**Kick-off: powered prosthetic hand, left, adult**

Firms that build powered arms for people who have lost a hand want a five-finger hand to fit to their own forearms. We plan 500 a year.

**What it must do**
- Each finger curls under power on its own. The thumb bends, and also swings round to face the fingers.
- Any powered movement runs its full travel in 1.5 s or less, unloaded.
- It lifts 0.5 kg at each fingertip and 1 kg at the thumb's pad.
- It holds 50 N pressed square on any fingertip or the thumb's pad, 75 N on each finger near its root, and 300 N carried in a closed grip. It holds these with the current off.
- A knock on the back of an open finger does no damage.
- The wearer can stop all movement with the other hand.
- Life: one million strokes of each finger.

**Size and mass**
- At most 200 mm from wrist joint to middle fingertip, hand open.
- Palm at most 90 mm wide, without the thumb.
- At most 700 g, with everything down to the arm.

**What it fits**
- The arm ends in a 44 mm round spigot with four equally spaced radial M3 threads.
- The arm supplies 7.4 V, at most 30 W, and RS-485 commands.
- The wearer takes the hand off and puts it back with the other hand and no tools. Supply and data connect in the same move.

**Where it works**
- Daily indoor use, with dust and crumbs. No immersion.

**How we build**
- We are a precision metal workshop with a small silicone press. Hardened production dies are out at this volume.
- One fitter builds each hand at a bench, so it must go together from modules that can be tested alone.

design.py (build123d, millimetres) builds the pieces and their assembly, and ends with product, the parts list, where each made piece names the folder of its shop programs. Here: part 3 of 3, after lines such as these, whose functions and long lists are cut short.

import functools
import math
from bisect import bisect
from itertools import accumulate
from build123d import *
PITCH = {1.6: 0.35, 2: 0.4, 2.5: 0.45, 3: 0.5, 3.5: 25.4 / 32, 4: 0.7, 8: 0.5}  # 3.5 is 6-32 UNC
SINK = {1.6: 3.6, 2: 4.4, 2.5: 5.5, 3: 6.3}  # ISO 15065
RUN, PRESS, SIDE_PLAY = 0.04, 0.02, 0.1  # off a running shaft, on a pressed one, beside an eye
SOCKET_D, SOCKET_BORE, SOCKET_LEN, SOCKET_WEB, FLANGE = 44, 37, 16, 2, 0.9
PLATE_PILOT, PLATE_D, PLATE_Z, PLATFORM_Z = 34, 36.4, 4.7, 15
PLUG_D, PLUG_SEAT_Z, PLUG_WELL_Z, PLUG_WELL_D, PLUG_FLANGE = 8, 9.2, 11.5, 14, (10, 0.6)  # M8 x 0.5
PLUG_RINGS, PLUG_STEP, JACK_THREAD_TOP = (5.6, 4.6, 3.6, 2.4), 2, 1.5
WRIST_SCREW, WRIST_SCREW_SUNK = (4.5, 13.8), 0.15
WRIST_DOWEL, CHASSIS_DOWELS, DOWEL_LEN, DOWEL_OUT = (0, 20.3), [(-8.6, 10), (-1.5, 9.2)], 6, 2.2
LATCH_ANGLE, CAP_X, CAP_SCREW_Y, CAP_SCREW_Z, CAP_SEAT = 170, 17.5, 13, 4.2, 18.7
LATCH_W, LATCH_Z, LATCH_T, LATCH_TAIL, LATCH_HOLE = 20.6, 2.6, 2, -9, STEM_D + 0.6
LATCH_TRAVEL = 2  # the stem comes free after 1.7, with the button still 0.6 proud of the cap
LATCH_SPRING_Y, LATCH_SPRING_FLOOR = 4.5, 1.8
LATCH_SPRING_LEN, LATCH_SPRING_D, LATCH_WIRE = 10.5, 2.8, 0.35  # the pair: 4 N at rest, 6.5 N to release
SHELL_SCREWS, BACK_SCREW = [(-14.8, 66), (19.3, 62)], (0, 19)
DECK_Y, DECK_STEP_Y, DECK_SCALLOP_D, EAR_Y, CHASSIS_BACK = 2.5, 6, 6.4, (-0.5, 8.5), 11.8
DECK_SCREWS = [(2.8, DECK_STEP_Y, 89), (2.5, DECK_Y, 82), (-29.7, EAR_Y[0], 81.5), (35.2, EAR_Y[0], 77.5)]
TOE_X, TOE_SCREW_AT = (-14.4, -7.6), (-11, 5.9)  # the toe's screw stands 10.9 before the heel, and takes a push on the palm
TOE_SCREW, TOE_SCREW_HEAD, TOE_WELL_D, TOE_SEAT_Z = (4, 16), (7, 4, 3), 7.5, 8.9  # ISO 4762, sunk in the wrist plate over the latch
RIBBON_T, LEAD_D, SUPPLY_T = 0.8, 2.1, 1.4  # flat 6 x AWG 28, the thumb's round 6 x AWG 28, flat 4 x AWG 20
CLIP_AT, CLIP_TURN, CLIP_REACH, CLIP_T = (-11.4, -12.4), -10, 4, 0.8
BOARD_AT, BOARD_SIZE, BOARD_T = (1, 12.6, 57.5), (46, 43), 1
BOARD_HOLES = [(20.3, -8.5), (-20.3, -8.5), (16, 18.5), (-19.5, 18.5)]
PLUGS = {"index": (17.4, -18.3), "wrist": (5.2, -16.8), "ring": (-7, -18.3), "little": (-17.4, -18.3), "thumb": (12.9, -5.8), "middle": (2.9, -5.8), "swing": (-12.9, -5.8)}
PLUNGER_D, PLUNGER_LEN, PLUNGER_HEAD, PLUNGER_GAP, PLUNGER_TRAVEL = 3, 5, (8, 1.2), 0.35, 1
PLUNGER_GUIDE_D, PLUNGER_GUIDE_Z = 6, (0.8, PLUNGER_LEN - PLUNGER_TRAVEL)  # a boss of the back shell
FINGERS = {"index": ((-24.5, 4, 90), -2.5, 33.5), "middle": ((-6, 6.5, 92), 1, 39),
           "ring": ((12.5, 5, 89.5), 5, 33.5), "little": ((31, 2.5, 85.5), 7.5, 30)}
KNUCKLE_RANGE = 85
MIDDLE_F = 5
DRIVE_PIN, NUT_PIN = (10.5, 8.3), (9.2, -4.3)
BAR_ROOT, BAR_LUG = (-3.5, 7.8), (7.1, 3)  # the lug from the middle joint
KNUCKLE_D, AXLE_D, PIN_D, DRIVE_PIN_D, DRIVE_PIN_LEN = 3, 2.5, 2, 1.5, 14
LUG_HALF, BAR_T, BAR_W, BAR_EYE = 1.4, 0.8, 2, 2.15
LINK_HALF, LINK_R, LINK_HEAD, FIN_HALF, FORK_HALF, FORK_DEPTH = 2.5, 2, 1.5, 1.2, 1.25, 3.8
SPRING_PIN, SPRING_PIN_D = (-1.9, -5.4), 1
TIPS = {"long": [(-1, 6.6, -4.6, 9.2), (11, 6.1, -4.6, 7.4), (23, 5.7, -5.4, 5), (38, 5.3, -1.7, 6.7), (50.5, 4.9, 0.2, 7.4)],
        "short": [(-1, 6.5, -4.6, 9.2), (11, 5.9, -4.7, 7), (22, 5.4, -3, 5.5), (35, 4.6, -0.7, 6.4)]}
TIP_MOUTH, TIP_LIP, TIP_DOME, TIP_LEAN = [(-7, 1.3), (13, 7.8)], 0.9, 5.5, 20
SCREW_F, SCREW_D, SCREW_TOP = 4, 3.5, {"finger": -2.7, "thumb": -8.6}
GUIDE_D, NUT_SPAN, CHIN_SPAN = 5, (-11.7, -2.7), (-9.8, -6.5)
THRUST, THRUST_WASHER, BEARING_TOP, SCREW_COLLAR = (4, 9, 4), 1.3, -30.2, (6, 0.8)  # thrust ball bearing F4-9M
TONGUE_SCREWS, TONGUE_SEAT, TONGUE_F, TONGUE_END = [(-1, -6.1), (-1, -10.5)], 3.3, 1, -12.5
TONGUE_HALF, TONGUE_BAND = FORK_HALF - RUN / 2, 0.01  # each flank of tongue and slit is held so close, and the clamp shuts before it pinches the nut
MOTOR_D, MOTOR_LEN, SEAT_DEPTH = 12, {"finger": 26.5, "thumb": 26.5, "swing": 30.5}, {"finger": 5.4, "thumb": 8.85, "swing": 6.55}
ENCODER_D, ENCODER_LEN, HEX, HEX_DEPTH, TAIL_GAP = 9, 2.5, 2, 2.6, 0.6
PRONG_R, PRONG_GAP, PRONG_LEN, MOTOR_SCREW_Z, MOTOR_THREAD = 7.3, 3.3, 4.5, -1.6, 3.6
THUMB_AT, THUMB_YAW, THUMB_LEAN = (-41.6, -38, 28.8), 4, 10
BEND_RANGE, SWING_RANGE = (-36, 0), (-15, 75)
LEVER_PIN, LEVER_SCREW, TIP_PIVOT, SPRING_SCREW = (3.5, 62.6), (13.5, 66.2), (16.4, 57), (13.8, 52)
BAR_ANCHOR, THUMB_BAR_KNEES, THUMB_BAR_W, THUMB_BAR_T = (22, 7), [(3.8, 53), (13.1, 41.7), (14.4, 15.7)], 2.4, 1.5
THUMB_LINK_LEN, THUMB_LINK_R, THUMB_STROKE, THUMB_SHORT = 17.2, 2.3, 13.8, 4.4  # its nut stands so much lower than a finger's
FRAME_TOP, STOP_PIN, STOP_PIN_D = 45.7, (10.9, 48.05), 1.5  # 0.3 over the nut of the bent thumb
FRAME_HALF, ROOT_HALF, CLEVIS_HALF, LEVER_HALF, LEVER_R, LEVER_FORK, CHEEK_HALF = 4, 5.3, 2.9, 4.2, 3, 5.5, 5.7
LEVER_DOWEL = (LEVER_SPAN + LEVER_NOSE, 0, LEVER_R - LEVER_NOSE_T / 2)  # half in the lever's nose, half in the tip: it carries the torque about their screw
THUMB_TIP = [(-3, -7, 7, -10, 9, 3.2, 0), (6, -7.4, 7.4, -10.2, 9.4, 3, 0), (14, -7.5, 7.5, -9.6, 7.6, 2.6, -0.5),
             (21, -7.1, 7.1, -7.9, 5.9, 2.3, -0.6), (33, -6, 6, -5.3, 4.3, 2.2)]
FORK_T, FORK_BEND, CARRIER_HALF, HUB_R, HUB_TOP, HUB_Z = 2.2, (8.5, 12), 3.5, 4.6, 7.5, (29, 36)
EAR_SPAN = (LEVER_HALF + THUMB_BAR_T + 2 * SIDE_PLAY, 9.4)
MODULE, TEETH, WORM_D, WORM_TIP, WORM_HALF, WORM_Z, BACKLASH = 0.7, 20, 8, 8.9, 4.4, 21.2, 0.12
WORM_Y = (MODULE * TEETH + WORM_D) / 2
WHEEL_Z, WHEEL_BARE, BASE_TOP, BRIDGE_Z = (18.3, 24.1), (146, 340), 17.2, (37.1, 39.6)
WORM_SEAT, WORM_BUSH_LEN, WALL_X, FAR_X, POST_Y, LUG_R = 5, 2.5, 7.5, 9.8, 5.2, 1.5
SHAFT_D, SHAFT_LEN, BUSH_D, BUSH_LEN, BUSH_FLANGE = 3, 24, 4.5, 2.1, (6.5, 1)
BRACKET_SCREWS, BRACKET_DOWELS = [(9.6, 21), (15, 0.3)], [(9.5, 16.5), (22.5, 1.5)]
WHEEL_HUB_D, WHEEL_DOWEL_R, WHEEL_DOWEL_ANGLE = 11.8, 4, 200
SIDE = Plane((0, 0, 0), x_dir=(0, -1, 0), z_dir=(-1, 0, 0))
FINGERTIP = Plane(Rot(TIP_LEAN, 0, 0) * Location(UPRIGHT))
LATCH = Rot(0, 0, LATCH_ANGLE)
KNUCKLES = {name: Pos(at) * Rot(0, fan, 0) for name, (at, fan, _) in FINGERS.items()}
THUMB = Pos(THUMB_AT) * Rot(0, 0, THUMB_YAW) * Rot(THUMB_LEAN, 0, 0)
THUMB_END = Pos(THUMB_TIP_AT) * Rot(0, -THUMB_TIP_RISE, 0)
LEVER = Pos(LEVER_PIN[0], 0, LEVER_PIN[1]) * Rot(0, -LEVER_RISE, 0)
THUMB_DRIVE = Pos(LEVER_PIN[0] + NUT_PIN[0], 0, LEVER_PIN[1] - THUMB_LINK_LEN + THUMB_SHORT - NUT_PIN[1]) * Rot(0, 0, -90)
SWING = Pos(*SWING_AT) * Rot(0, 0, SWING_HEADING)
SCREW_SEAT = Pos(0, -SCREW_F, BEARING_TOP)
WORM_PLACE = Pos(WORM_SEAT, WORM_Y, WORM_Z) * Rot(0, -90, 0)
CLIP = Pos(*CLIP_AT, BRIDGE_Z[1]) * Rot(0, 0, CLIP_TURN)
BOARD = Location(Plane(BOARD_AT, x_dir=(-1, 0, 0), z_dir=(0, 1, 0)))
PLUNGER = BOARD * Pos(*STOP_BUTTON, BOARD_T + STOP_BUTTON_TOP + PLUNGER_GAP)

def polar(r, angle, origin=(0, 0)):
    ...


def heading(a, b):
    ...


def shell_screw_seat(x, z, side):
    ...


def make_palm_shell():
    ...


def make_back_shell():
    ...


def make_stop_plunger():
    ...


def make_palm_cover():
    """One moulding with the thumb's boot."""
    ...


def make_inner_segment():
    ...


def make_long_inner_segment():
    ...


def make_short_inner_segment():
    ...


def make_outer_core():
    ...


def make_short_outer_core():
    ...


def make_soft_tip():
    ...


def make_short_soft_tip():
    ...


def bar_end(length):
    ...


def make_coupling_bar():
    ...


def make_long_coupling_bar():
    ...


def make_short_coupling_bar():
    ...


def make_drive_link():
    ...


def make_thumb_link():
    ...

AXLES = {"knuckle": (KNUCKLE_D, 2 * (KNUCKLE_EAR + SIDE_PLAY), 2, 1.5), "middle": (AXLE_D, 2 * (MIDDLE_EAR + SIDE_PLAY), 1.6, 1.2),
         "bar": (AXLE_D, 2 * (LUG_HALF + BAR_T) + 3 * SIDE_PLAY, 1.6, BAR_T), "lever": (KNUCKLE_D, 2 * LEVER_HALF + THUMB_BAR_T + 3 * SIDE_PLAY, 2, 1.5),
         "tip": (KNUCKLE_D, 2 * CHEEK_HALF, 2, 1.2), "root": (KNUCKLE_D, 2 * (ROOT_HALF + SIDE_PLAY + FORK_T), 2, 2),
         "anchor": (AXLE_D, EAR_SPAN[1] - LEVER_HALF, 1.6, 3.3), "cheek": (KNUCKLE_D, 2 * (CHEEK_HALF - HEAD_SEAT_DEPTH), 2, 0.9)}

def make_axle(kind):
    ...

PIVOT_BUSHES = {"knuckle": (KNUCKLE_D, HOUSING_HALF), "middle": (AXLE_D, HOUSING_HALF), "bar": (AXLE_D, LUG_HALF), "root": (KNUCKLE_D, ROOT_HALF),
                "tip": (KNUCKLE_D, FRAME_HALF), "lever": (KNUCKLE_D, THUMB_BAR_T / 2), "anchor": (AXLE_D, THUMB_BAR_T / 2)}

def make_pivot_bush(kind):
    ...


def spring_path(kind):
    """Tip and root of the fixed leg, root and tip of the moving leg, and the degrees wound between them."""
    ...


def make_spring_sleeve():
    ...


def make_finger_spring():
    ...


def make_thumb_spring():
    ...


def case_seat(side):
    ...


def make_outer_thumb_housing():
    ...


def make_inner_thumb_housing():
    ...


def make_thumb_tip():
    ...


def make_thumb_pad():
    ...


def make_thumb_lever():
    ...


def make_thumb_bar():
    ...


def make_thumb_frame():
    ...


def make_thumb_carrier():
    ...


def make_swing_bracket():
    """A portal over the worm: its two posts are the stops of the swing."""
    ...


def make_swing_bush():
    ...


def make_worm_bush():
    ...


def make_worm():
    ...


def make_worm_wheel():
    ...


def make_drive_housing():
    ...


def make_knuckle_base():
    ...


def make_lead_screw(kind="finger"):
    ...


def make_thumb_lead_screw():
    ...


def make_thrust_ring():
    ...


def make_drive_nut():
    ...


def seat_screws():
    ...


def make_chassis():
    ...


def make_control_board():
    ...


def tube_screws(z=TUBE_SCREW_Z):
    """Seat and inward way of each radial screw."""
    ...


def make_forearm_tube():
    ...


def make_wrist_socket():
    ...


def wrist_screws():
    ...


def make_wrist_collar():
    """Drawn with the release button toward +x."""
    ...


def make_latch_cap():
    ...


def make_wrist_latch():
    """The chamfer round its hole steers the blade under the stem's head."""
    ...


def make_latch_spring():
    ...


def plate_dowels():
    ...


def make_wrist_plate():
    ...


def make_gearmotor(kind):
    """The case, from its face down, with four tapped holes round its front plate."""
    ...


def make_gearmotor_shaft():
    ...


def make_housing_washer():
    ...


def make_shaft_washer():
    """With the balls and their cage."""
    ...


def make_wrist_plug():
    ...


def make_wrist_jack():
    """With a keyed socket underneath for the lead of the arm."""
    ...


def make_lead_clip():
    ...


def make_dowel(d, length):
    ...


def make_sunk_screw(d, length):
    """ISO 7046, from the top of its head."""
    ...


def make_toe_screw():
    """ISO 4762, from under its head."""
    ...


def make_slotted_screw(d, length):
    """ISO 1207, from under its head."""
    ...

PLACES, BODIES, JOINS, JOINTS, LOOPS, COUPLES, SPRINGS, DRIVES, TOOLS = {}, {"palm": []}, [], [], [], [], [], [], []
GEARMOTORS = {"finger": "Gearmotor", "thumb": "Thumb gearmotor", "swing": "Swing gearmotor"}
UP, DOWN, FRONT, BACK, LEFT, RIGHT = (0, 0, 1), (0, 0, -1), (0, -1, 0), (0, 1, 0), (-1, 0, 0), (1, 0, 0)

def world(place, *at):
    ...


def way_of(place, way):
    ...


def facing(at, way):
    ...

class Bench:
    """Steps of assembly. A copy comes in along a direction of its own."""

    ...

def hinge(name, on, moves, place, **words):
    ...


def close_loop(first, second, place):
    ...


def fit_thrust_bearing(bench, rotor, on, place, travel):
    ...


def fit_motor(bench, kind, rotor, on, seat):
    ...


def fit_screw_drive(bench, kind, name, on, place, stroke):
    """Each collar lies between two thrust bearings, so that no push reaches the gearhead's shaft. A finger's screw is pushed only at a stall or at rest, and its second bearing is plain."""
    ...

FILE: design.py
def fit_spring(bench, kind, fixed, moving, place, way=UP):
    tip0, _, _, tip1, _ = spring_path(kind)
    SPRINGS.append({"copy": bench.put(f"{kind.title()} spring", fixed, place, way), "from": [fixed, world(place, *tip0)], "to": [moving, world(place, *tip1)]})


def nut_stroke(pivot, pin, nut, turn):
    """How far the nut runs while the link's upper pin turns about a pivot."""
    x, z = polar(math.dist(pivot, pin), heading(pivot, pin) + turn, pivot)
    return nut[1] - z + math.sqrt(math.dist(pin, nut) ** 2 - (x - nut[0]) ** 2)


def finger(name):
    bench, base, length = Bench(f"{name} finger"), KNUCKLES[name], FINGERS[name][2]
    inner, outer, bars, link = (f"{name} {part}" for part in ("inner", "outer", "bars", "link"))
    sized = lambda piece: {"middle": "Long " + piece.lower(), "little": "Short " + piece.lower()}.get(name, piece)
    across = lambda at: base * Location(SIDE) * Pos(*at)
    joint, lug = (MIDDLE_F, length), bar_end(length)

    housing = bench.put("Drive housing", "palm", base)
    motor = fit_screw_drive(bench, "finger", name, "palm", base, nut_stroke((0, 0), DRIVE_PIN, NUT_PIN, -KNUCKLE_RANGE))
    aside = Bench(f"{name} knuckle")
    knuckle = aside.put("Knuckle base", "palm", base)
    aside.bush("knuckle", "palm", knuckle, across((0, 0)))
    aside.bush("bar", "palm", knuckle, across(BAR_ROOT))
    bench.take(aside, way_of(base, UP), 15)
    JOINS.append([knuckle, housing, "clamp"])  # two screws draw the slit housing shut on the tongue
    for at in TONGUE_SCREWS:
        bench.put("Housing screw", "palm", across(at) * Pos(0, 0, TONGUE_SEAT))
    bar, _ = (bench.put(sized("Coupling bar"), bars, across(BAR_ROOT) * Pos(0, 0, x) * Rot(0, 0, heading(BAR_ROOT, lug)), way)
              for x, way in ((LUG_HALF + SIDE_PLAY, UP), (-LUG_HALF - SIDE_PLAY - BAR_T, DOWN)))
    bench.axle("bar", bars, bar, across(BAR_ROOT))
    segment = bench.put(sized("Inner segment"), inner, base, (0, *polar(1, 176 - heading(BAR_ROOT, lug))), 55)
    bench.axle("knuckle", inner, segment, across((0, 0)))
    JOINS.append([bench.put("Spring pin", inner, across(joint) * Pos(*SPRING_PIN, -5)), segment, "press"])
    rod = bench.put("Drive link", link, base * Pos(0, -NUT_PIN[0], NUT_PIN[1]) * Rot(90 - heading(NUT_PIN, DRIVE_PIN), 0, 0), (0, -1, 0.1))
    JOINS.append([bench.put("Link pin", link, across(NUT_PIN) * Pos(0, 0, -LINK_HALF)), rod, "press"])
    JOINS.append([bench.put("Drive pin", link, across(DRIVE_PIN) * Pos(0, 0, -DRIVE_PIN_LEN / 2)), rod, "press"])

    tip, at_joint, size = Bench(f"{name} tip"), base * Pos(0, -MIDDLE_F, length), "short" if name == "little" else "long"
    core = tip.put("Short outer core" if name == "little" else "Outer core", outer, at_joint)
    tip.bush("bar", outer, core, across(lug))
    coil = Bench(f"{name} spring")
    fit_spring(coil, "finger", inner, outer, across(joint))
    coil.put("Spring sleeve", outer, across(joint))
    tip.take(coil, way_of(base, DOWN), 15)
    tip.bush("middle", outer, core, across(joint))
    soft = tip.put("Short soft tip" if name == "little" else "Soft tip", outer, at_joint, (0, *polar(1, 180 + TIP_LEAN)))
    JOINS.append([soft, core, "glue"])
    bench.take(tip, way_of(base, UP), 15)
    bench.axle("middle", inner, segment, across(joint))
    bench.axle("bar", bars, bar, across(lug))

    closing = Rot(180, 0, 0)
    hinge(name, "palm", inner, across((0, 0)) * closing, range=[0, KNUCKLE_RANGE])
    hinge(f"{name} middle joint", inner, outer, across(joint) * closing)
    hinge(bars, "palm", bars, across(BAR_ROOT) * closing)
    hinge(link, f"{name} nut", link, across(NUT_PIN) * closing)
    close_loop(bars, outer, across(lug))
    close_loop(link, inner, across(DRIVE_PIN))  # the spring keeps the pin at the foot of its slot, and a knock from behind lifts it off
    DRIVES.append({"joint": name, "by": motor, "rated": 0.7, "peak": 0.9, "speed": 66})
    reach, _, _, front = TIPS[size][-2]
    TOOLS.append({"on": soft, "at": world(at_joint * Location(FINGERTIP), reach, 0, -front), "payload_kg": 0.5})
    return bench


def thumb():
    bench, across = Bench("thumb"), lambda at: THUMB * Location(Plane.XZ) * Pos(*at)
    nut_pin = (LEVER_PIN[0], LEVER_PIN[1] - THUMB_LINK_LEN)
    frame = bench.put("Thumb frame", "thumb", THUMB)
    bench.bush("root", "thumb", frame, across((0, 0)))
    motor = fit_screw_drive(bench, "thumb", "thumb", "thumb", THUMB * THUMB_DRIVE, THUMB_STROKE)
    JOINS.append([bench.put("Stop pin", "thumb", across(STOP_PIN) * Pos(0, 0, -FRAME_HALF)), frame, "press"])
    rod = bench.put("Thumb link", "thumb link", THUMB * THUMB_DRIVE * Pos(0, -NUT_PIN[0], NUT_PIN[1] - THUMB_SHORT))
    JOINS.append([bench.put("Link pin", "thumb link", across(nut_pin) * Pos(0, 0, -LINK_HALF)), rod, "press"])
    bench.put("Spring screw", "thumb", across(SPRING_SCREW) * Pos(0, 0, FRAME_HALF))
    fit_spring(bench, "thumb", "thumb", "thumb tip", across(TIP_PIVOT), RIGHT)
    bench.bush("tip", "thumb", frame, across(TIP_PIVOT))

    aside = Bench("thumb tip")
    tip = aside.put("Thumb tip", "thumb tip", THUMB)
    pad = aside.put("Thumb pad", "thumb tip", THUMB, (1, 0, -1), 20)
    JOINS.append([pad, tip, "glue"])
    pinned = Bench("thumb lever")
    lever = pinned.put("Thumb lever", "thumb tip", THUMB * LEVER)
    dowel = pinned.put("Dowel", "thumb tip", THUMB * LEVER * facing(LEVER_DOWEL, RIGHT) * Pos(0, 0, -DOWEL_LEN / 2))
    aside.take(pinned, way_of(THUMB * LEVER, LEFT), 20)
    JOINS.extend([[dowel, lever, "press"], [lever, tip, "glue"]])
    aside.axle("cheek", "thumb tip", tip, across(LEVER_SCREW) * Rot(0, 0, -20))
    bench.take(aside, way_of(THUMB, (0.2, 0, 1)), 20)
    bench.axle("tip", "thumb tip", tip, across(TIP_PIVOT))
    aside, flat = Bench("thumb bar"), across((0, 0)) * Pos(0, 0, SIDE_PLAY - EAR_SPAN[0])
    bar = aside.put("Thumb bar", "thumb bar", flat)
    for kind, at in (("lever", LEVER_PIN), ("anchor", BAR_ANCHOR)):
        aside.bush(kind, "thumb bar", bar, flat * Pos(*at, THUMB_BAR_T / 2))
    bench.take(aside, way_of(flat, DOWN))
    bench.axle("lever", "thumb tip", lever, across(LEVER_PIN) * Pos(0, 0, -(THUMB_BAR_T + SIDE_PLAY) / 2) * Rot(0, 0, -55))
    for side, piece in ((-1, "Outer thumb housing"), (1, "Inner thumb housing")):
        bench.put(piece, "thumb", THUMB, (0, side, 0))
        bench.put("Thumb housing screw" if side > 0 else "Short thumb housing screw", "thumb", THUMB * facing(case_seat(side), (0, side, 0)))

    closing = Rot(180, 0, 0)
    hinge("thumb bend", "carrier", "thumb", across((0, 0)) * closing, range=list(BEND_RANGE))
    hinge("thumb tip", "thumb", "thumb tip", across(TIP_PIVOT) * closing)
    hinge("thumb bar", "carrier", "thumb bar", across(BAR_ANCHOR) * Pos(0, 0, -ROOT_HALF) * closing)
    hinge("thumb link", "thumb nut", "thumb link", across(nut_pin) * closing)
    close_loop("thumb bar", "thumb tip", across(LEVER_PIN) * Pos(0, 0, -LEVER_HALF))
    close_loop("thumb link", "thumb tip", across(LEVER_PIN))
    # 47 mNm pushes 93 N, on an arm of 15 mm when straight and 28 when bent; 60 mNm at the limit.
    DRIVES.append({"joint": "thumb bend", "by": motor, "rated": 1.4, "peak": 1.8, "speed": 30})
    TOOLS.append({"on": pad, "at": world(THUMB * THUMB_END, THUMB_TIP[-2][0], 0, THUMB_TIP[-2][3]), "payload_kg": 1})
    return bench


def swing_drive():
    bench, aside = Bench("swing drive"), Bench("carrier")
    bracket = bench.put("Swing bracket", "palm", SWING)
    for place in (Pos(0, 0, BASE_TOP), Pos(0, 0, BRIDGE_Z[0]) * Rot(180, 0, 0), Pos(-WALL_X, WORM_Y, WORM_Z) * Rot(0, 90, 0)):
        path = [way_of(SWING * place, (0, 0, 3)), way_of(SWING, (0, -20, 0))]
        JOINS.append([bench.put("Swing bush", "palm", SWING * place, path=path), bracket, "press"])
    seat = SWING * WORM_PLACE
    worm = bench.put("Worm", "worm", seat, DOWN, 30)
    fit_thrust_bearing(bench, "worm", "palm", seat * Pos(0, 0, -THRUST[2]) * Rot(180, 0, 0), 15)
    bench.put("Worm bush", "palm", seat, DOWN)
    motor = fit_motor(bench, "swing", "worm", "palm", seat)
    carrier = aside.put("Thumb carrier", "carrier", THUMB)
    dowel = aside.put("Dowel", "carrier", SWING * Pos(*polar(WHEEL_DOWEL_R, WHEEL_DOWEL_ANGLE), HUB_Z[0] - 3), DOWN)
    wheel = aside.put("Worm wheel", "carrier", SWING, DOWN)
    aside.take(thumb(), way_of(THUMB, UP), 30)
    aside.axle("root", "carrier", carrier, THUMB * Location(Plane.XZ))
    aside.axle("anchor", "carrier", carrier, THUMB * facing((BAR_ANCHOR[0], (LEVER_HALF + EAR_SPAN[1]) / 2, BAR_ANCHOR[1]), BACK))
    bench.take(aside, way_of(SWING, (0.2, -1, 0)), 30)
    shaft = bench.put("Swing shaft", "carrier", SWING * Pos(0, 0, BRIDGE_Z[1] - SHAFT_LEN - 0.2), travel=30)
    JOINS.extend([[dowel, carrier, "press"], [shaft, carrier, "press"], [dowel, wheel, "press"]])
    bench.put("Lead clip", "palm", CLIP)
    bench.put("Cap screw", "palm", CLIP * Pos(CLIP_REACH, 0, CLIP_T))
    hinge("thumb swing", "palm", "carrier", SWING * Pos(0, 0, THUMB_AT[2]), range=list(SWING_RANGE))
    COUPLES.append({"follows": "worm", "drive": "thumb swing", "ratio": -TEETH, "between": [worm, wheel]})
    # 139 mNm through the 20:1 worm, of which teeth and bushes lose three quarters; 177 mNm at the limit. The encoder homes on either post.
    DRIVES.append({"joint": "thumb swing", "by": motor, "rated": 0.7, "peak": 0.9, "speed": 80})
    return bench


def hand():
    bench, platform, frame, arm = Bench(), Bench("platform"), Bench("chassis"), Bench("forearm")
    plate = platform.put("Wrist plate", "palm", Pos())
    platform.put("Wrist plug", "palm", Pos())
    for at in plate_dowels():
        JOINS.append([platform.put("Dowel", "palm", Pos(at) * Pos(0, 0, DOWEL_OUT - DOWEL_LEN)), plate, "press"])
    platform.take(swing_drive(), UP, 20)
    for at in BRACKET_SCREWS:
        platform.put("Bracket screw", "palm", SWING * Pos(*at, BASE_TOP), travel=30)

    bench.put("Wrist collar", "palm", LATCH)
    for y in (-LATCH_SPRING_Y, LATCH_SPRING_Y):
        seat = LATCH * Pos(LATCH_TAIL - LATCH_SPRING_LEN, y, (LATCH_SPRING_FLOOR + PLATE_Z) / 2) * Rot(0, 90, 0)
        SPRINGS.append({"copy": bench.put("Latch spring", "palm", seat, LEFT), "from": ["palm", world(seat, 0, 0, 0)], "to": ["latch", world(seat, 0, 0, LATCH_SPRING_LEN)]})
    latch = bench.put("Wrist latch", "latch", LATCH, RIGHT, 40)
    JOINTS.append({"name": "wrist release", "type": "slide", "on": "palm", "moves": "latch", "at": world(LATCH, CAP_X, 0, LATCH_Z + LATCH_T / 2),
                   "axis": way_of(LATCH, LEFT), "range": [0, LATCH_TRAVEL]})
    bench.put("Latch cap", "palm", LATCH, RIGHT)
    for y in (-CAP_SCREW_Y, CAP_SCREW_Y):
        bench.put("Cap screw", "palm", LATCH * facing((CAP_SEAT, y, CAP_SCREW_Z), RIGHT))

    frame.put("Chassis", "palm", Pos())
    for name in FINGERS:
        frame.take(finger(name), FRONT, 30)
    for at in seat_screws():
        frame.put("Seat screw", "palm", facing(at, BACK))
    frame.put("Control board", "palm", BOARD)
    for at in BOARD_HOLES:
        frame.put("Cap screw", "palm", BOARD * Pos(*at, BOARD_T))
    platform.take(frame, path=[[0, 0, DOWEL_OUT + 0.3], [0, 40, 0]])
    platform.put("Toe screw", "palm", facing((*TOE_SCREW_AT, TOE_SEAT_Z), DOWN), travel=25)
    bench.take(platform, UP, 25)
    for x, y in wrist_screws():
        bench.put("Long wrist screw" if y > 0 else "Wrist screw", "palm", facing((x, y, FLANGE + WRIST_SCREW_SUNK), DOWN), travel=25)

    bench.put("Back shell", "palm", Pos(), BACK, 30)
    for at in DECK_SCREWS:
        bench.put("Deck screw" if at[1] == DECK_STEP_Y else "Long deck screw", "palm", facing(at, FRONT))
    bench.put("Back screw", "palm", facing(shell_screw_seat(*BACK_SCREW, 1), BACK))
    bench.put("Palm shell", "palm", Pos(), path=[[0, -18, 0], [80, 0, 0]])
    for at in SHELL_SCREWS:
        bench.put("Shell screw", "palm", facing(shell_screw_seat(*at, -1), FRONT), travel=22)
    bench.put("Stop plunger", "plunger", PLUNGER)
    JOINTS.append({"name": "stop button", "type": "slide", "on": "palm", "moves": "plunger", "at": world(PLUNGER, 0, 0, sum(PLUNGER_GUIDE_Z) / 2),
                   "axis": way_of(PLUNGER, DOWN), "range": [0, PLUNGER_TRAVEL]})  # the switch's own dome pushes it back
    bench.put("Palm cover", "palm", Pos(), DOWN, 100)  # pulled on like a glove, its cuff over the thumb

    arm.put("Forearm tube", "palm", Pos())
    socket = arm.put("Wrist socket", "palm", Pos(), travel=25)
    arm.put("Wrist jack", "palm", Pos(), DOWN, 60)
    for at, way in tube_screws():
        arm.put("Tube screw", "palm", facing(at, -way) * Rot(0, 0, 45))
    JOINS.append([arm.put("Dowel", "palm", Pos(*WRIST_DOWEL, FLANGE - 3.3)), socket, "press"])
    bench.take(arm, DOWN, 20, aside={latch: way_of(LATCH, (-LATCH_TRAVEL, 0, 0))})
    return bench.steps


# Points and headings that each lead passes in the palm
LEAD_WAYS = {
    "index": [((-19.8, 11.6, 30.1), (0.6, 1, 0.4))],
    "middle": [((-7.3, 13.3, 31.3), (0, 1, 0.2)), ((-5, 17.7, 40), (0.3, -0.1, 1))],
    "ring": [((7.7, 12, 28.8), (0.1, 1, 0.3))],
    "little": [((21.2, 13, 27.8), (-0.3, 0.8, 1))],
    "wrist": [((-3.3, 3.8, 21.1), (-0.1, 0.1, 1)), ((-4, 11.3, 29.8), (-0.1, 1, 0.2)), ((-4.2, 15, 33.4), (0, 0.2, 1))],
    "swing": [((12.7, 17.2, 31), (0.1, 0.1, 1)), ((13.2, 17, 40), (0, -0.1, 1))],
    "thumb": [((-14.6, -0.6, 34.2), (-0.3, 0, -1)), ((-18.2, 8, 23.3), (-0.1, 1, 0)), ((-14.1, 16.8, 31.5), (0.8, 0.2, 1)), ((-11.2, 17.3, 40), (-0.1, 0, 1))]}
# The thumb's lead leaves its motor under the carrier's arch, rises outside the fork and crosses over the swing axis to the clip.
# It has 50 mm of free length, of which the thumb's whole range takes 43 to 49
THUMB_LEAD_WAY = [((9, 12, -4.2), (0.4, 0.3, 1), "thumb"), ((22.5, 15, 10.3), (1, 0.1, -0.3), "carrier")]


def leads():
    """One lead from each motor's encoder cap, and one from the wrist, to its plug on the board."""
    def stop(at, way, owner="palm", place=Pos()):
        return [owner, world(place, *at), way_of(place, Vector(way).normalized())]

    def cap(kind, seat, way, owner="palm"):
        return stop(Vector(way) * ENCODER_D / 2 + Vector(0, 0, ENCODER_LEN / 2 - SEAT_DEPTH[kind] - MOTOR_LEN[kind]), way, owner, seat)

    def lead(name, d, *start):
        x, y = PLUGS[name]
        plug = stop((x, y - 2.5, BOARD_T + 1.4), BACK, place=BOARD)
        return {"d": d, "finish": "black rubber", "through": [*start, *(stop(*spot) for spot in LEAD_WAYS[name]), plug]}

    return [*(lead(name, RIBBON_T, cap("finger", place * SCREW_SEAT, BACK)) for name, place in KNUCKLES.items()),
            lead("wrist", SUPPLY_T, stop((-1.6, 2.8, PLUG_WELL_Z + PLUG_FLANGE[1]), UP)),
            lead("swing", RIBBON_T, cap("swing", SWING * WORM_PLACE, BACK)),
            lead("thumb", LEAD_D, cap("thumb", THUMB * THUMB_DRIVE * SCREW_SEAT, LEFT, "thumb"), *(stop(*spot, THUMB) for spot in THUMB_LEAD_WAY),
                 stop((0, 0, LEAD_D / 2 + 0.5), BACK, place=CLIP))]


def copies(piece, shape):
    return [place * shape for place in PLACES[piece]]


SUNK_SCREWS = {"Motor screw": (1.6, 4), "Spring screw": (1.6, 8),
               "Short thumb housing screw": (1.6, 4), "Thumb housing screw": (1.6, 6), "Housing screw": (1.6, 6), "Deck screw": (1.6, 10), "Long deck screw": (1.6, 12),
               "Seat screw": (2, 5), "Back screw": (2, 8), "Shell screw": (2, 20), "Tube screw": (2.5, 6), "Wrist screw": (3, 10), "Long wrist screw": (3, 18)}
SLOTTED_SCREWS = {"Small pivot screw": (1.6, 2), "Cap screw": (1.6, 4), "Pivot screw": (2, 3), "Bracket screw": (2, 6)}

if __name__ == "__main__":
    order = hand()
    assembly = Compound(children=[
        *copies("Forearm tube", make_forearm_tube()),  # Forearm tube
        *copies("Wrist socket", make_wrist_socket()),  # Wrist socket
        *copies("Wrist collar", make_wrist_collar()),  # Wrist collar
        *copies("Wrist latch", make_wrist_latch()),  # Wrist latch
        *copies("Latch spring", make_latch_spring()),  # Latch spring
        *copies("Latch cap", make_latch_cap()),  # Latch cap
        *copies("Wrist plate", make_wrist_plate()),  # Wrist plate
        *copies("Wrist plug", make_wrist_plug()),  # Wrist plug
        *copies("Wrist jack", make_wrist_jack()),  # Wrist jack
        *copies("Chassis", make_chassis()),  # Chassis
        *copies("Control board", make_control_board()),  # Control board
        *copies("Palm shell", make_palm_shell()),  # Palm shell
        *copies("Back shell", make_back_shell()),  # Back shell
        *copies("Stop plunger", make_stop_plunger()),  # Stop plunger
        *copies("Palm cover", make_palm_cover()),  # Palm cover
        *copies("Drive housing", make_drive_housing()),  # Drive housing
        *copies("Knuckle base", make_knuckle_base()),  # Knuckle base
        *copies("Lead screw", make_lead_screw()),  # Lead screw
        *copies("Drive nut", make_drive_nut()),  # Drive nut
        *copies("Gearmotor", make_gearmotor("finger")),  # Gearmotor
        *copies("Gearmotor shaft", make_gearmotor_shaft()),  # Gearmotor shaft
        *copies("Drive link", make_drive_link()),  # Drive link
        *copies("Inner segment", make_inner_segment()),  # Inner segment
        *copies("Long inner segment", make_long_inner_segment()),  # Long inner segment
        *copies("Short inner segment", make_short_inner_segment()),  # Short inner segment
        *copies("Coupling bar", make_coupling_bar()),  # Coupling bar
        *copies("Long coupling bar", make_long_coupling_bar()),  # Long coupling bar
        *copies("Short coupling bar", make_short_coupling_bar()),  # Short coupling bar
        *copies("Finger spring", make_finger_spring()),  # Finger spring
        *copies("Spring sleeve", make_spring_sleeve()),  # Spring sleeve
        *copies("Outer core", make_outer_core()),  # Outer core
        *copies("Short outer core", make_short_outer_core()),  # Short outer core
        *copies("Soft tip", make_soft_tip()),  # Soft tip
        *copies("Short soft tip", make_short_soft_tip()),  # Short soft tip
        *copies("Swing bracket", make_swing_bracket()),  # Swing bracket
        *copies("Swing bush", make_swing_bush()),  # Swing bush
        *copies("Worm", make_worm()),  # Worm
        *copies("Worm bush", make_worm_bush()),  # Worm bush
        *copies("Swing gearmotor", make_gearmotor("swing")),  # Swing gearmotor
        *copies("Swing gearmotor shaft", make_gearmotor_shaft()),  # Swing gearmotor shaft
        *copies("Worm wheel", make_worm_wheel()),  # Worm wheel
        *copies("Thumb carrier", make_thumb_carrier()),  # Thumb carrier
        *copies("Thumb frame", make_thumb_frame()),  # Thumb frame
        *copies("Thumb lead screw", make_thumb_lead_screw()),  # Thumb lead screw
        *copies("Thumb gearmotor", make_gearmotor("thumb")),  # Thumb gearmotor
        *copies("Thumb gearmotor shaft", make_gearmotor_shaft()),  # Thumb gearmotor shaft
        *copies("Thumb link", make_thumb_link()),  # Thumb link
        *copies("Thumb bar", make_thumb_bar()),  # Thumb bar
        *copies("Thumb spring", make_thumb_spring()),  # Thumb spring
        *copies("Thumb lever", make_thumb_lever()),  # Thumb lever
        *copies("Thumb tip", make_thumb_tip()),  # Thumb tip
        *copies("Thumb pad", make_thumb_pad()),  # Thumb pad
        *copies("Outer thumb housing", make_outer_thumb_housing()),  # Outer thumb housing
        *copies("Inner thumb housing", make_inner_thumb_housing()),  # Inner thumb housing
        *copies("Knuckle axle", make_axle("knuckle")),  # Knuckle axle
        *copies("Middle axle", make_axle("middle")),  # Middle axle
        *copies("Bar axle", make_axle("bar")),  # Bar axle
        *copies("Lever axle", make_axle("lever")),  # Lever axle
        *copies("Tip axle", make_axle("tip")),  # Tip axle
        *copies("Cheek axle", make_axle("cheek")),  # Cheek axle
        *copies("Root axle", make_axle("root")),  # Root axle
        *copies("Anchor axle", make_axle("anchor")),  # Anchor axle
        *copies("Knuckle bush", make_pivot_bush("knuckle")),  # Knuckle bush
        *copies("Middle bush", make_pivot_bush("middle")),  # Middle bush
        *copies("Bar bush", make_pivot_bush("bar")),  # Bar bush
        *copies("Root bush", make_pivot_bush("root")),  # Root bush
        *copies("Tip bush", make_pivot_bush("tip")),  # Tip bush
        *copies("Lever bush", make_pivot_bush("lever")),  # Lever bush
        *copies("Anchor bush", make_pivot_bush("anchor")),  # Anchor bush
        *copies("Thrust ring", make_thrust_ring()),  # Thrust ring
        *copies("Thrust housing washer", make_housing_washer()),  # Thrust housing washer
        *copies("Thrust shaft washer", make_shaft_washer()),  # Thrust shaft washer
        *copies("Lead clip", make_lead_clip()),  # Lead clip
        *copies("Link pin", make_dowel(PIN_D, 2 * LINK_HALF)),  # Link pin
        *copies("Dowel", make_dowel(PIN_D, DOWEL_LEN)),  # Dowel
        *copies("Swing shaft", make_dowel(SHAFT_D, SHAFT_LEN)),  # Swing shaft
        *copies("Drive pin", make_dowel(DRIVE_PIN_D, DRIVE_PIN_LEN)),  # Drive pin
        *copies("Stop pin", make_dowel(STOP_PIN_D, 2 * FRAME_HALF)),  # Stop pin
        *copies("Spring pin", make_dowel(SPRING_PIN_D, 10)),  # Spring pin
        *copies("Motor screw", make_sunk_screw(*SUNK_SCREWS["Motor screw"])),  # Motor screw
        *copies("Spring screw", make_sunk_screw(*SUNK_SCREWS["Spring screw"])),  # Spring screw
        *copies("Thumb housing screw", make_sunk_screw(*SUNK_SCREWS["Thumb housing screw"])),  # Thumb housing screw
        *copies("Short thumb housing screw", make_sunk_screw(*SUNK_SCREWS["Short thumb housing screw"])),  # Short thumb housing screw
        *copies("Housing screw", make_sunk_screw(*SUNK_SCREWS["Housing screw"])),  # Housing screw
        *copies("Deck screw", make_sunk_screw(*SUNK_SCREWS["Deck screw"])),  # Deck screw
        *copies("Long deck screw", make_sunk_screw(*SUNK_SCREWS["Long deck screw"])),  # Long deck screw
        *copies("Seat screw", make_sunk_screw(*SUNK_SCREWS["Seat screw"])),  # Seat screw
        *copies("Back screw", make_sunk_screw(*SUNK_SCREWS["Back screw"])),  # Back screw
        *copies("Shell screw", make_sunk_screw(*SUNK_SCREWS["Shell screw"])),  # Shell screw
        *copies("Tube screw", make_sunk_screw(*SUNK_SCREWS["Tube screw"])),  # Tube screw
        *copies("Wrist screw", make_sunk_screw(*SUNK_SCREWS["Wrist screw"])),  # Wrist screw
        *copies("Long wrist screw", make_sunk_screw(*SUNK_SCREWS["Long wrist screw"])),  # Long wrist screw
        *copies("Toe screw", make_toe_screw()),  # Toe screw
        *copies("Small pivot screw", make_slotted_screw(*SLOTTED_SCREWS["Small pivot screw"])),  # Small pivot screw
        *copies("Cap screw", make_slotted_screw(*SLOTTED_SCREWS["Cap screw"])),  # Cap screw
        *copies("Pivot screw", make_slotted_screw(*SLOTTED_SCREWS["Pivot screw"])),  # Pivot screw
        *copies("Bracket screw", make_slotted_screw(*SLOTTED_SCREWS["Bracket screw"])),  # Bracket screw
    ])

    def made(material, finish, *names, **words):
        return {name: {"folder": name.lower().replace(" ", "_"), "material": material, "finish": finish, **words} for name in names}

    def thread(male, d, z0, z1, y=0):
        return {"male": male, "d": d, "pitch": PITCH[d], "from": [0, y, z0], "to": [0, y, z1]}

    def gearmotor(kind, gearing, grams):
        # A 12 x 15 coreless motor: 2.7 ohms, 50 uH, 2.39 mNm/A, 29000 rpm unloaded. It is rated for the second that a grip takes; the drives' speeds are unloaded.
        sold = f"coreless DC gear motor 12 mm, 7.4 V 0.8 A short-time, planetary {gearing} unloaded, Hall encoder, 2 mm hex shaft"
        holes = [{"male": False, "d": 1.6, "pitch": PITCH[1.6], "from": [*polar(MOTOR_D / 2, angle), MOTOR_SCREW_Z], "to": [*polar(MOTOR_D / 2 - MOTOR_THREAD, angle), MOTOR_SCREW_Z]}
                 for angle in range(0, 360, 90)]
        return {GEARMOTORS[kind]: {"bought": sold, "finish": "steel", "grams": grams, "threads": holes},
                f"{GEARMOTORS[kind]} shaft": {"bought": sold, "finish": "steel", "grams": 0.2}}

    def close_width(half):
        f, u = (sum(both) / 2 for both in zip(*TONGUE_SCREWS))
        return {"datums": [[half, -f, u]], "features": [{"at": [x, -f, u], "place": TONGUE_BAND} for x in (-half, half)]}

    def hardened_pin(d, length):
        return {"bought": f"hardened dowel pin ISO 8734 {d}x{length}, 58 HRC", "material": "bearing steel 100Cr6", "finish": STEEL}

    GOLD, GILT, YELLOW, STEEL, DARK = "#d2b414 anodised", "#d2b414 gold", "#e8d800 plastic", "stainless steel", "blackened stainless steel"
    fingers = lambda *angles: dict(zip(FINGERS, angles))
    pads = {tool["on"]: tool["at"] for tool in TOOLS}

    product = {
        "name": "Five-finger bionic hand, left",
        "yearly": 500,
        "pieces": {
            **made("aluminium 6061-T6", "aluminium", "Forearm tube", "Wrist plate"),
            **made("aluminium 6061-T6", GOLD, "Wrist socket", "Wrist collar", "Latch cap"),
            **made("aluminium 7075-T6", GOLD, "Chassis", "Thumb frame", "Thumb lever"),
            **made("aluminium 7075-T6", GILT, "Outer core", "Short outer core"),
            **made("aluminium 7075-T6", "aluminium", "Drive housing", "Knuckle base", "Thumb carrier", "Swing bracket"),
            **made("aluminium 7075-T6", "black anodised", "Wrist latch", "Thumb link"),
            **made("aluminium A356", GILT, "Palm shell", "Outer thumb housing", "Inner thumb housing", "Thumb tip"),
            **made("aluminium A356", "#d2b414 paint", "Back shell"),  # under the cover but for its upper edge
            **made("stainless steel 304", GILT, "Inner segment", "Long inner segment", "Short inner segment"),
            **made("stainless spring steel 301", DARK, "Coupling bar", "Long coupling bar", "Short coupling bar", "Thumb bar", "Finger spring", "Thumb spring"),
            **made("stainless spring steel 301", STEEL, "Latch spring"),
            **made("stainless steel 420", STEEL, "Worm"),
            **made("stainless steel 303", STEEL, "Drive link", *(f"{kind.title()} axle" for kind in AXLES)),
            **made("stainless steel 420", STEEL, "Lead screw", threads=[thread(True, SCREW_D, SCREW_TOP["finger"] - BEARING_TOP, 0)]),
            **made("stainless steel 420", STEEL, "Thumb lead screw", threads=[thread(True, SCREW_D, SCREW_TOP["thumb"] - BEARING_TOP, 0)]),
            **made("brass C360", "brass", "Spring sleeve"),
            **made("phosphor bronze", "nickel", "Drive nut", threads=[thread(False, SCREW_D, *NUT_SPAN, -SCREW_F)]),
            **made("phosphor bronze", "bronze", "Worm wheel", "Swing bush", "Worm bush", "Thrust ring", *(f"{kind.title()} bush" for kind in PIVOT_BUSHES)),
            **made("silicone", YELLOW, "Palm cover", "Thumb pad", "Soft tip", "Short soft tip", "Stop plunger"),
            **made("FR4", "green", "Control board"),
            **gearmotor("finger", "27:1, 39 mNm, 1070 rpm", 15),
            **gearmotor("thumb", "33:1, 47 mNm, 880 rpm", 15),
            **gearmotor("swing", "108:1, 139 mNm, 270 rpm", 17),
            **{f"Thrust {side} washer": {"bought": "thrust ball bearing F4-9M, 4x9x4, C0 640 N", "material": "bearing steel 100Cr6", "finish": "steel"} for side in ("housing", "shaft")},
            "Wrist plug": {"bought": "coaxial panel plug M8x0.5, 4 poles, 30 V 7 A", "finish": "black plastic", "grams": 2, "threads": [thread(True, PLUG_D, PLUG_SEAT_Z, PLUG_WELL_Z)]},
            "Wrist jack": {"bought": "coaxial panel jack M8x0.5, 4 sprung poles, 30 V 7 A", "finish": "black plastic", "grams": 3,
                           "threads": [thread(True, PLUG_D, -SOCKET_WEB, JACK_THREAD_TOP)]},
            "Lead clip": {"bought": f"nylon cable clip for a {LEAD_D} mm lead, M1.6", "material": "PA6", "finish": "white plastic"},
            "Link pin": {"bought": "ISO2338 2x5"},
            "Dowel": {"bought": "ISO2338 2x6"},
            "Swing shaft": hardened_pin(SHAFT_D, SHAFT_LEN),
            "Drive pin": hardened_pin(DRIVE_PIN_D, DRIVE_PIN_LEN),
            "Stop pin": hardened_pin(STOP_PIN_D, 2 * FRAME_HALF),
            "Spring pin": {"bought": "spring pin ISO 8752 1x10", "material": STEEL, "finish": STEEL},
            "Toe screw": {"bought": "socket head screw ISO 4762 M4x16 A4-80, with locking patch", "material": STEEL, "finish": STEEL,
                          "threads": [thread(True, TOE_SCREW[0], 0, -TOE_SCREW[1])]},
            **{name: {"bought": f"countersunk cross-head screw ISO 7046 M{d}x{length} A2, with locking patch", "material": STEEL, "finish": STEEL,
                      "threads": [thread(True, d, (d - SINK[d]) / 2, -length)]} for name, (d, length) in SUNK_SCREWS.items()},
            **{name: {"bought": f"slotted cheese-head screw ISO 1207 M{d}x{length} A2, with locking patch", "material": STEEL, "finish": STEEL,
                      "threads": [thread(True, d, 0, -length)]} for name, (d, length) in SLOTTED_SCREWS.items()},
        },
        "bodies": BODIES, "joins": JOINS, "joints": JOINTS, "loops": LOOPS, "couples": COUPLES, "springs": SPRINGS, "drives": DRIVES, "tools": TOOLS,
        "stops": [{"joint": "wrist release", "at": 0, "between": ["Wrist latch-1", "Latch cap-1"]},
                  {"joint": "wrist release", "at": LATCH_TRAVEL, "between": ["Wrist latch-1", "Wrist collar-1"]},
                  {"joint": "stop button", "at": 0, "between": ["Stop plunger-1", "Palm cover-1"]},
                  {"joint": "stop button", "at": PLUNGER_TRAVEL, "between": ["Stop plunger-1", "Back shell-1"]},
                  *({"joint": "thumb swing", "at": end, "between": ["Thumb carrier-1", "Swing bracket-1"]} for end in SWING_RANGE)],
        "tolerances": {"Knuckle base": close_width(TONGUE_HALF), "Drive housing": close_width(FORK_HALF)},
        "slings": [["Palm cover-1", "palm", "thumb"]],  # its boot, of Shore 20 A, folds and stretches between palm and thumb
        "bends": [["Palm cover-1", "Thumb carrier-1"], ["Palm cover-1", "Thumb bar-1"]],
        # Rails: 7.4 V (8.4 when full) from the battery in the arm through the wrist jack and plug (7 A), the wrist lead (J1, 6.5 A, with the RS-485 pair) and a 6.3 A fuse.
        #   Six motors at their limit would take 5.7 A from it; they are started one after another. 3.3 V from an AP2204 feeds the controller, the bus driver and the encoders.
        # Each motor has a bridge of four MOSFETs behind a UCC27524 gate driver, chopped at 20 kHz. The STM32 (U7) reads its 0.1 ohm shunt in each cycle and holds it to 1 A;
        #   a PTC fuse holds 0.3 A and trips from 0.6 A. Each six-core lead also carries 3.3 V, ground and two Hall tracks:
        #   index J2 on U1, thumb bend J3 on U2, middle J4 on U3, ring J5 on U4, thumb swing J6 on U5, little J7 on U6. A thermistor watches the board.
        # The plunger under the back of the cover works a switch. That clears a flip-flop, which disables all gate drivers and so shorts the motors until the controller arms it anew.
        #   The controller reads both, and opens the hand on a double press. Screws and worm lock themselves, so there are no brakes.
        "cables": leads(),
        "order": order,
        "show": [{"move": {"thumb bend": -36, "thumb swing": -6}, "seconds": 1},
                 {"move": fingers(60, 72, 76, 76), "seconds": 1.2},
                 {"move": {**fingers(0, 0, 0, 0), "thumb bend": -15}, "seconds": 1.2},
                 {"move": {"thumb swing": 34, "thumb bend": -26}, "seconds": 0.8},
                 {"move": fingers(28, 28, 15, 5), "seconds": 0.8},
                 {"move": fingers(0, 0, 0, 0), "seconds": 0.8},
                 {"move": {"thumb swing": 0, "thumb bend": 0}, "seconds": 1}],
        "stands": False, "mounted": ["Forearm tube-1"],
        "spec": {"grams": 530, "volts": 7.4, "watts": 30,
                 # Static ratings, held by the self-locking screws: 5 kg on a fingertip or the thumb, and 30 kg carried in a power grip, a quarter on each inner segment.
                 "loads": [{"on": "Outer core-2", "newtons": 50, "at": pads["Soft tip-2"], "way": way_of(KNUCKLES["middle"] * Location(FINGERTIP), UP)},
                           {"on": "Thumb tip-1", "newtons": 50, "at": pads["Thumb pad-1"], "way": way_of(THUMB * THUMB_END, UP)},
                           {"on": "Long inner segment-1", "newtons": 75, "way": list(BACK)}, {"on": "Chassis-1", "newtons": 300, "way": list(UP)}]},
    }
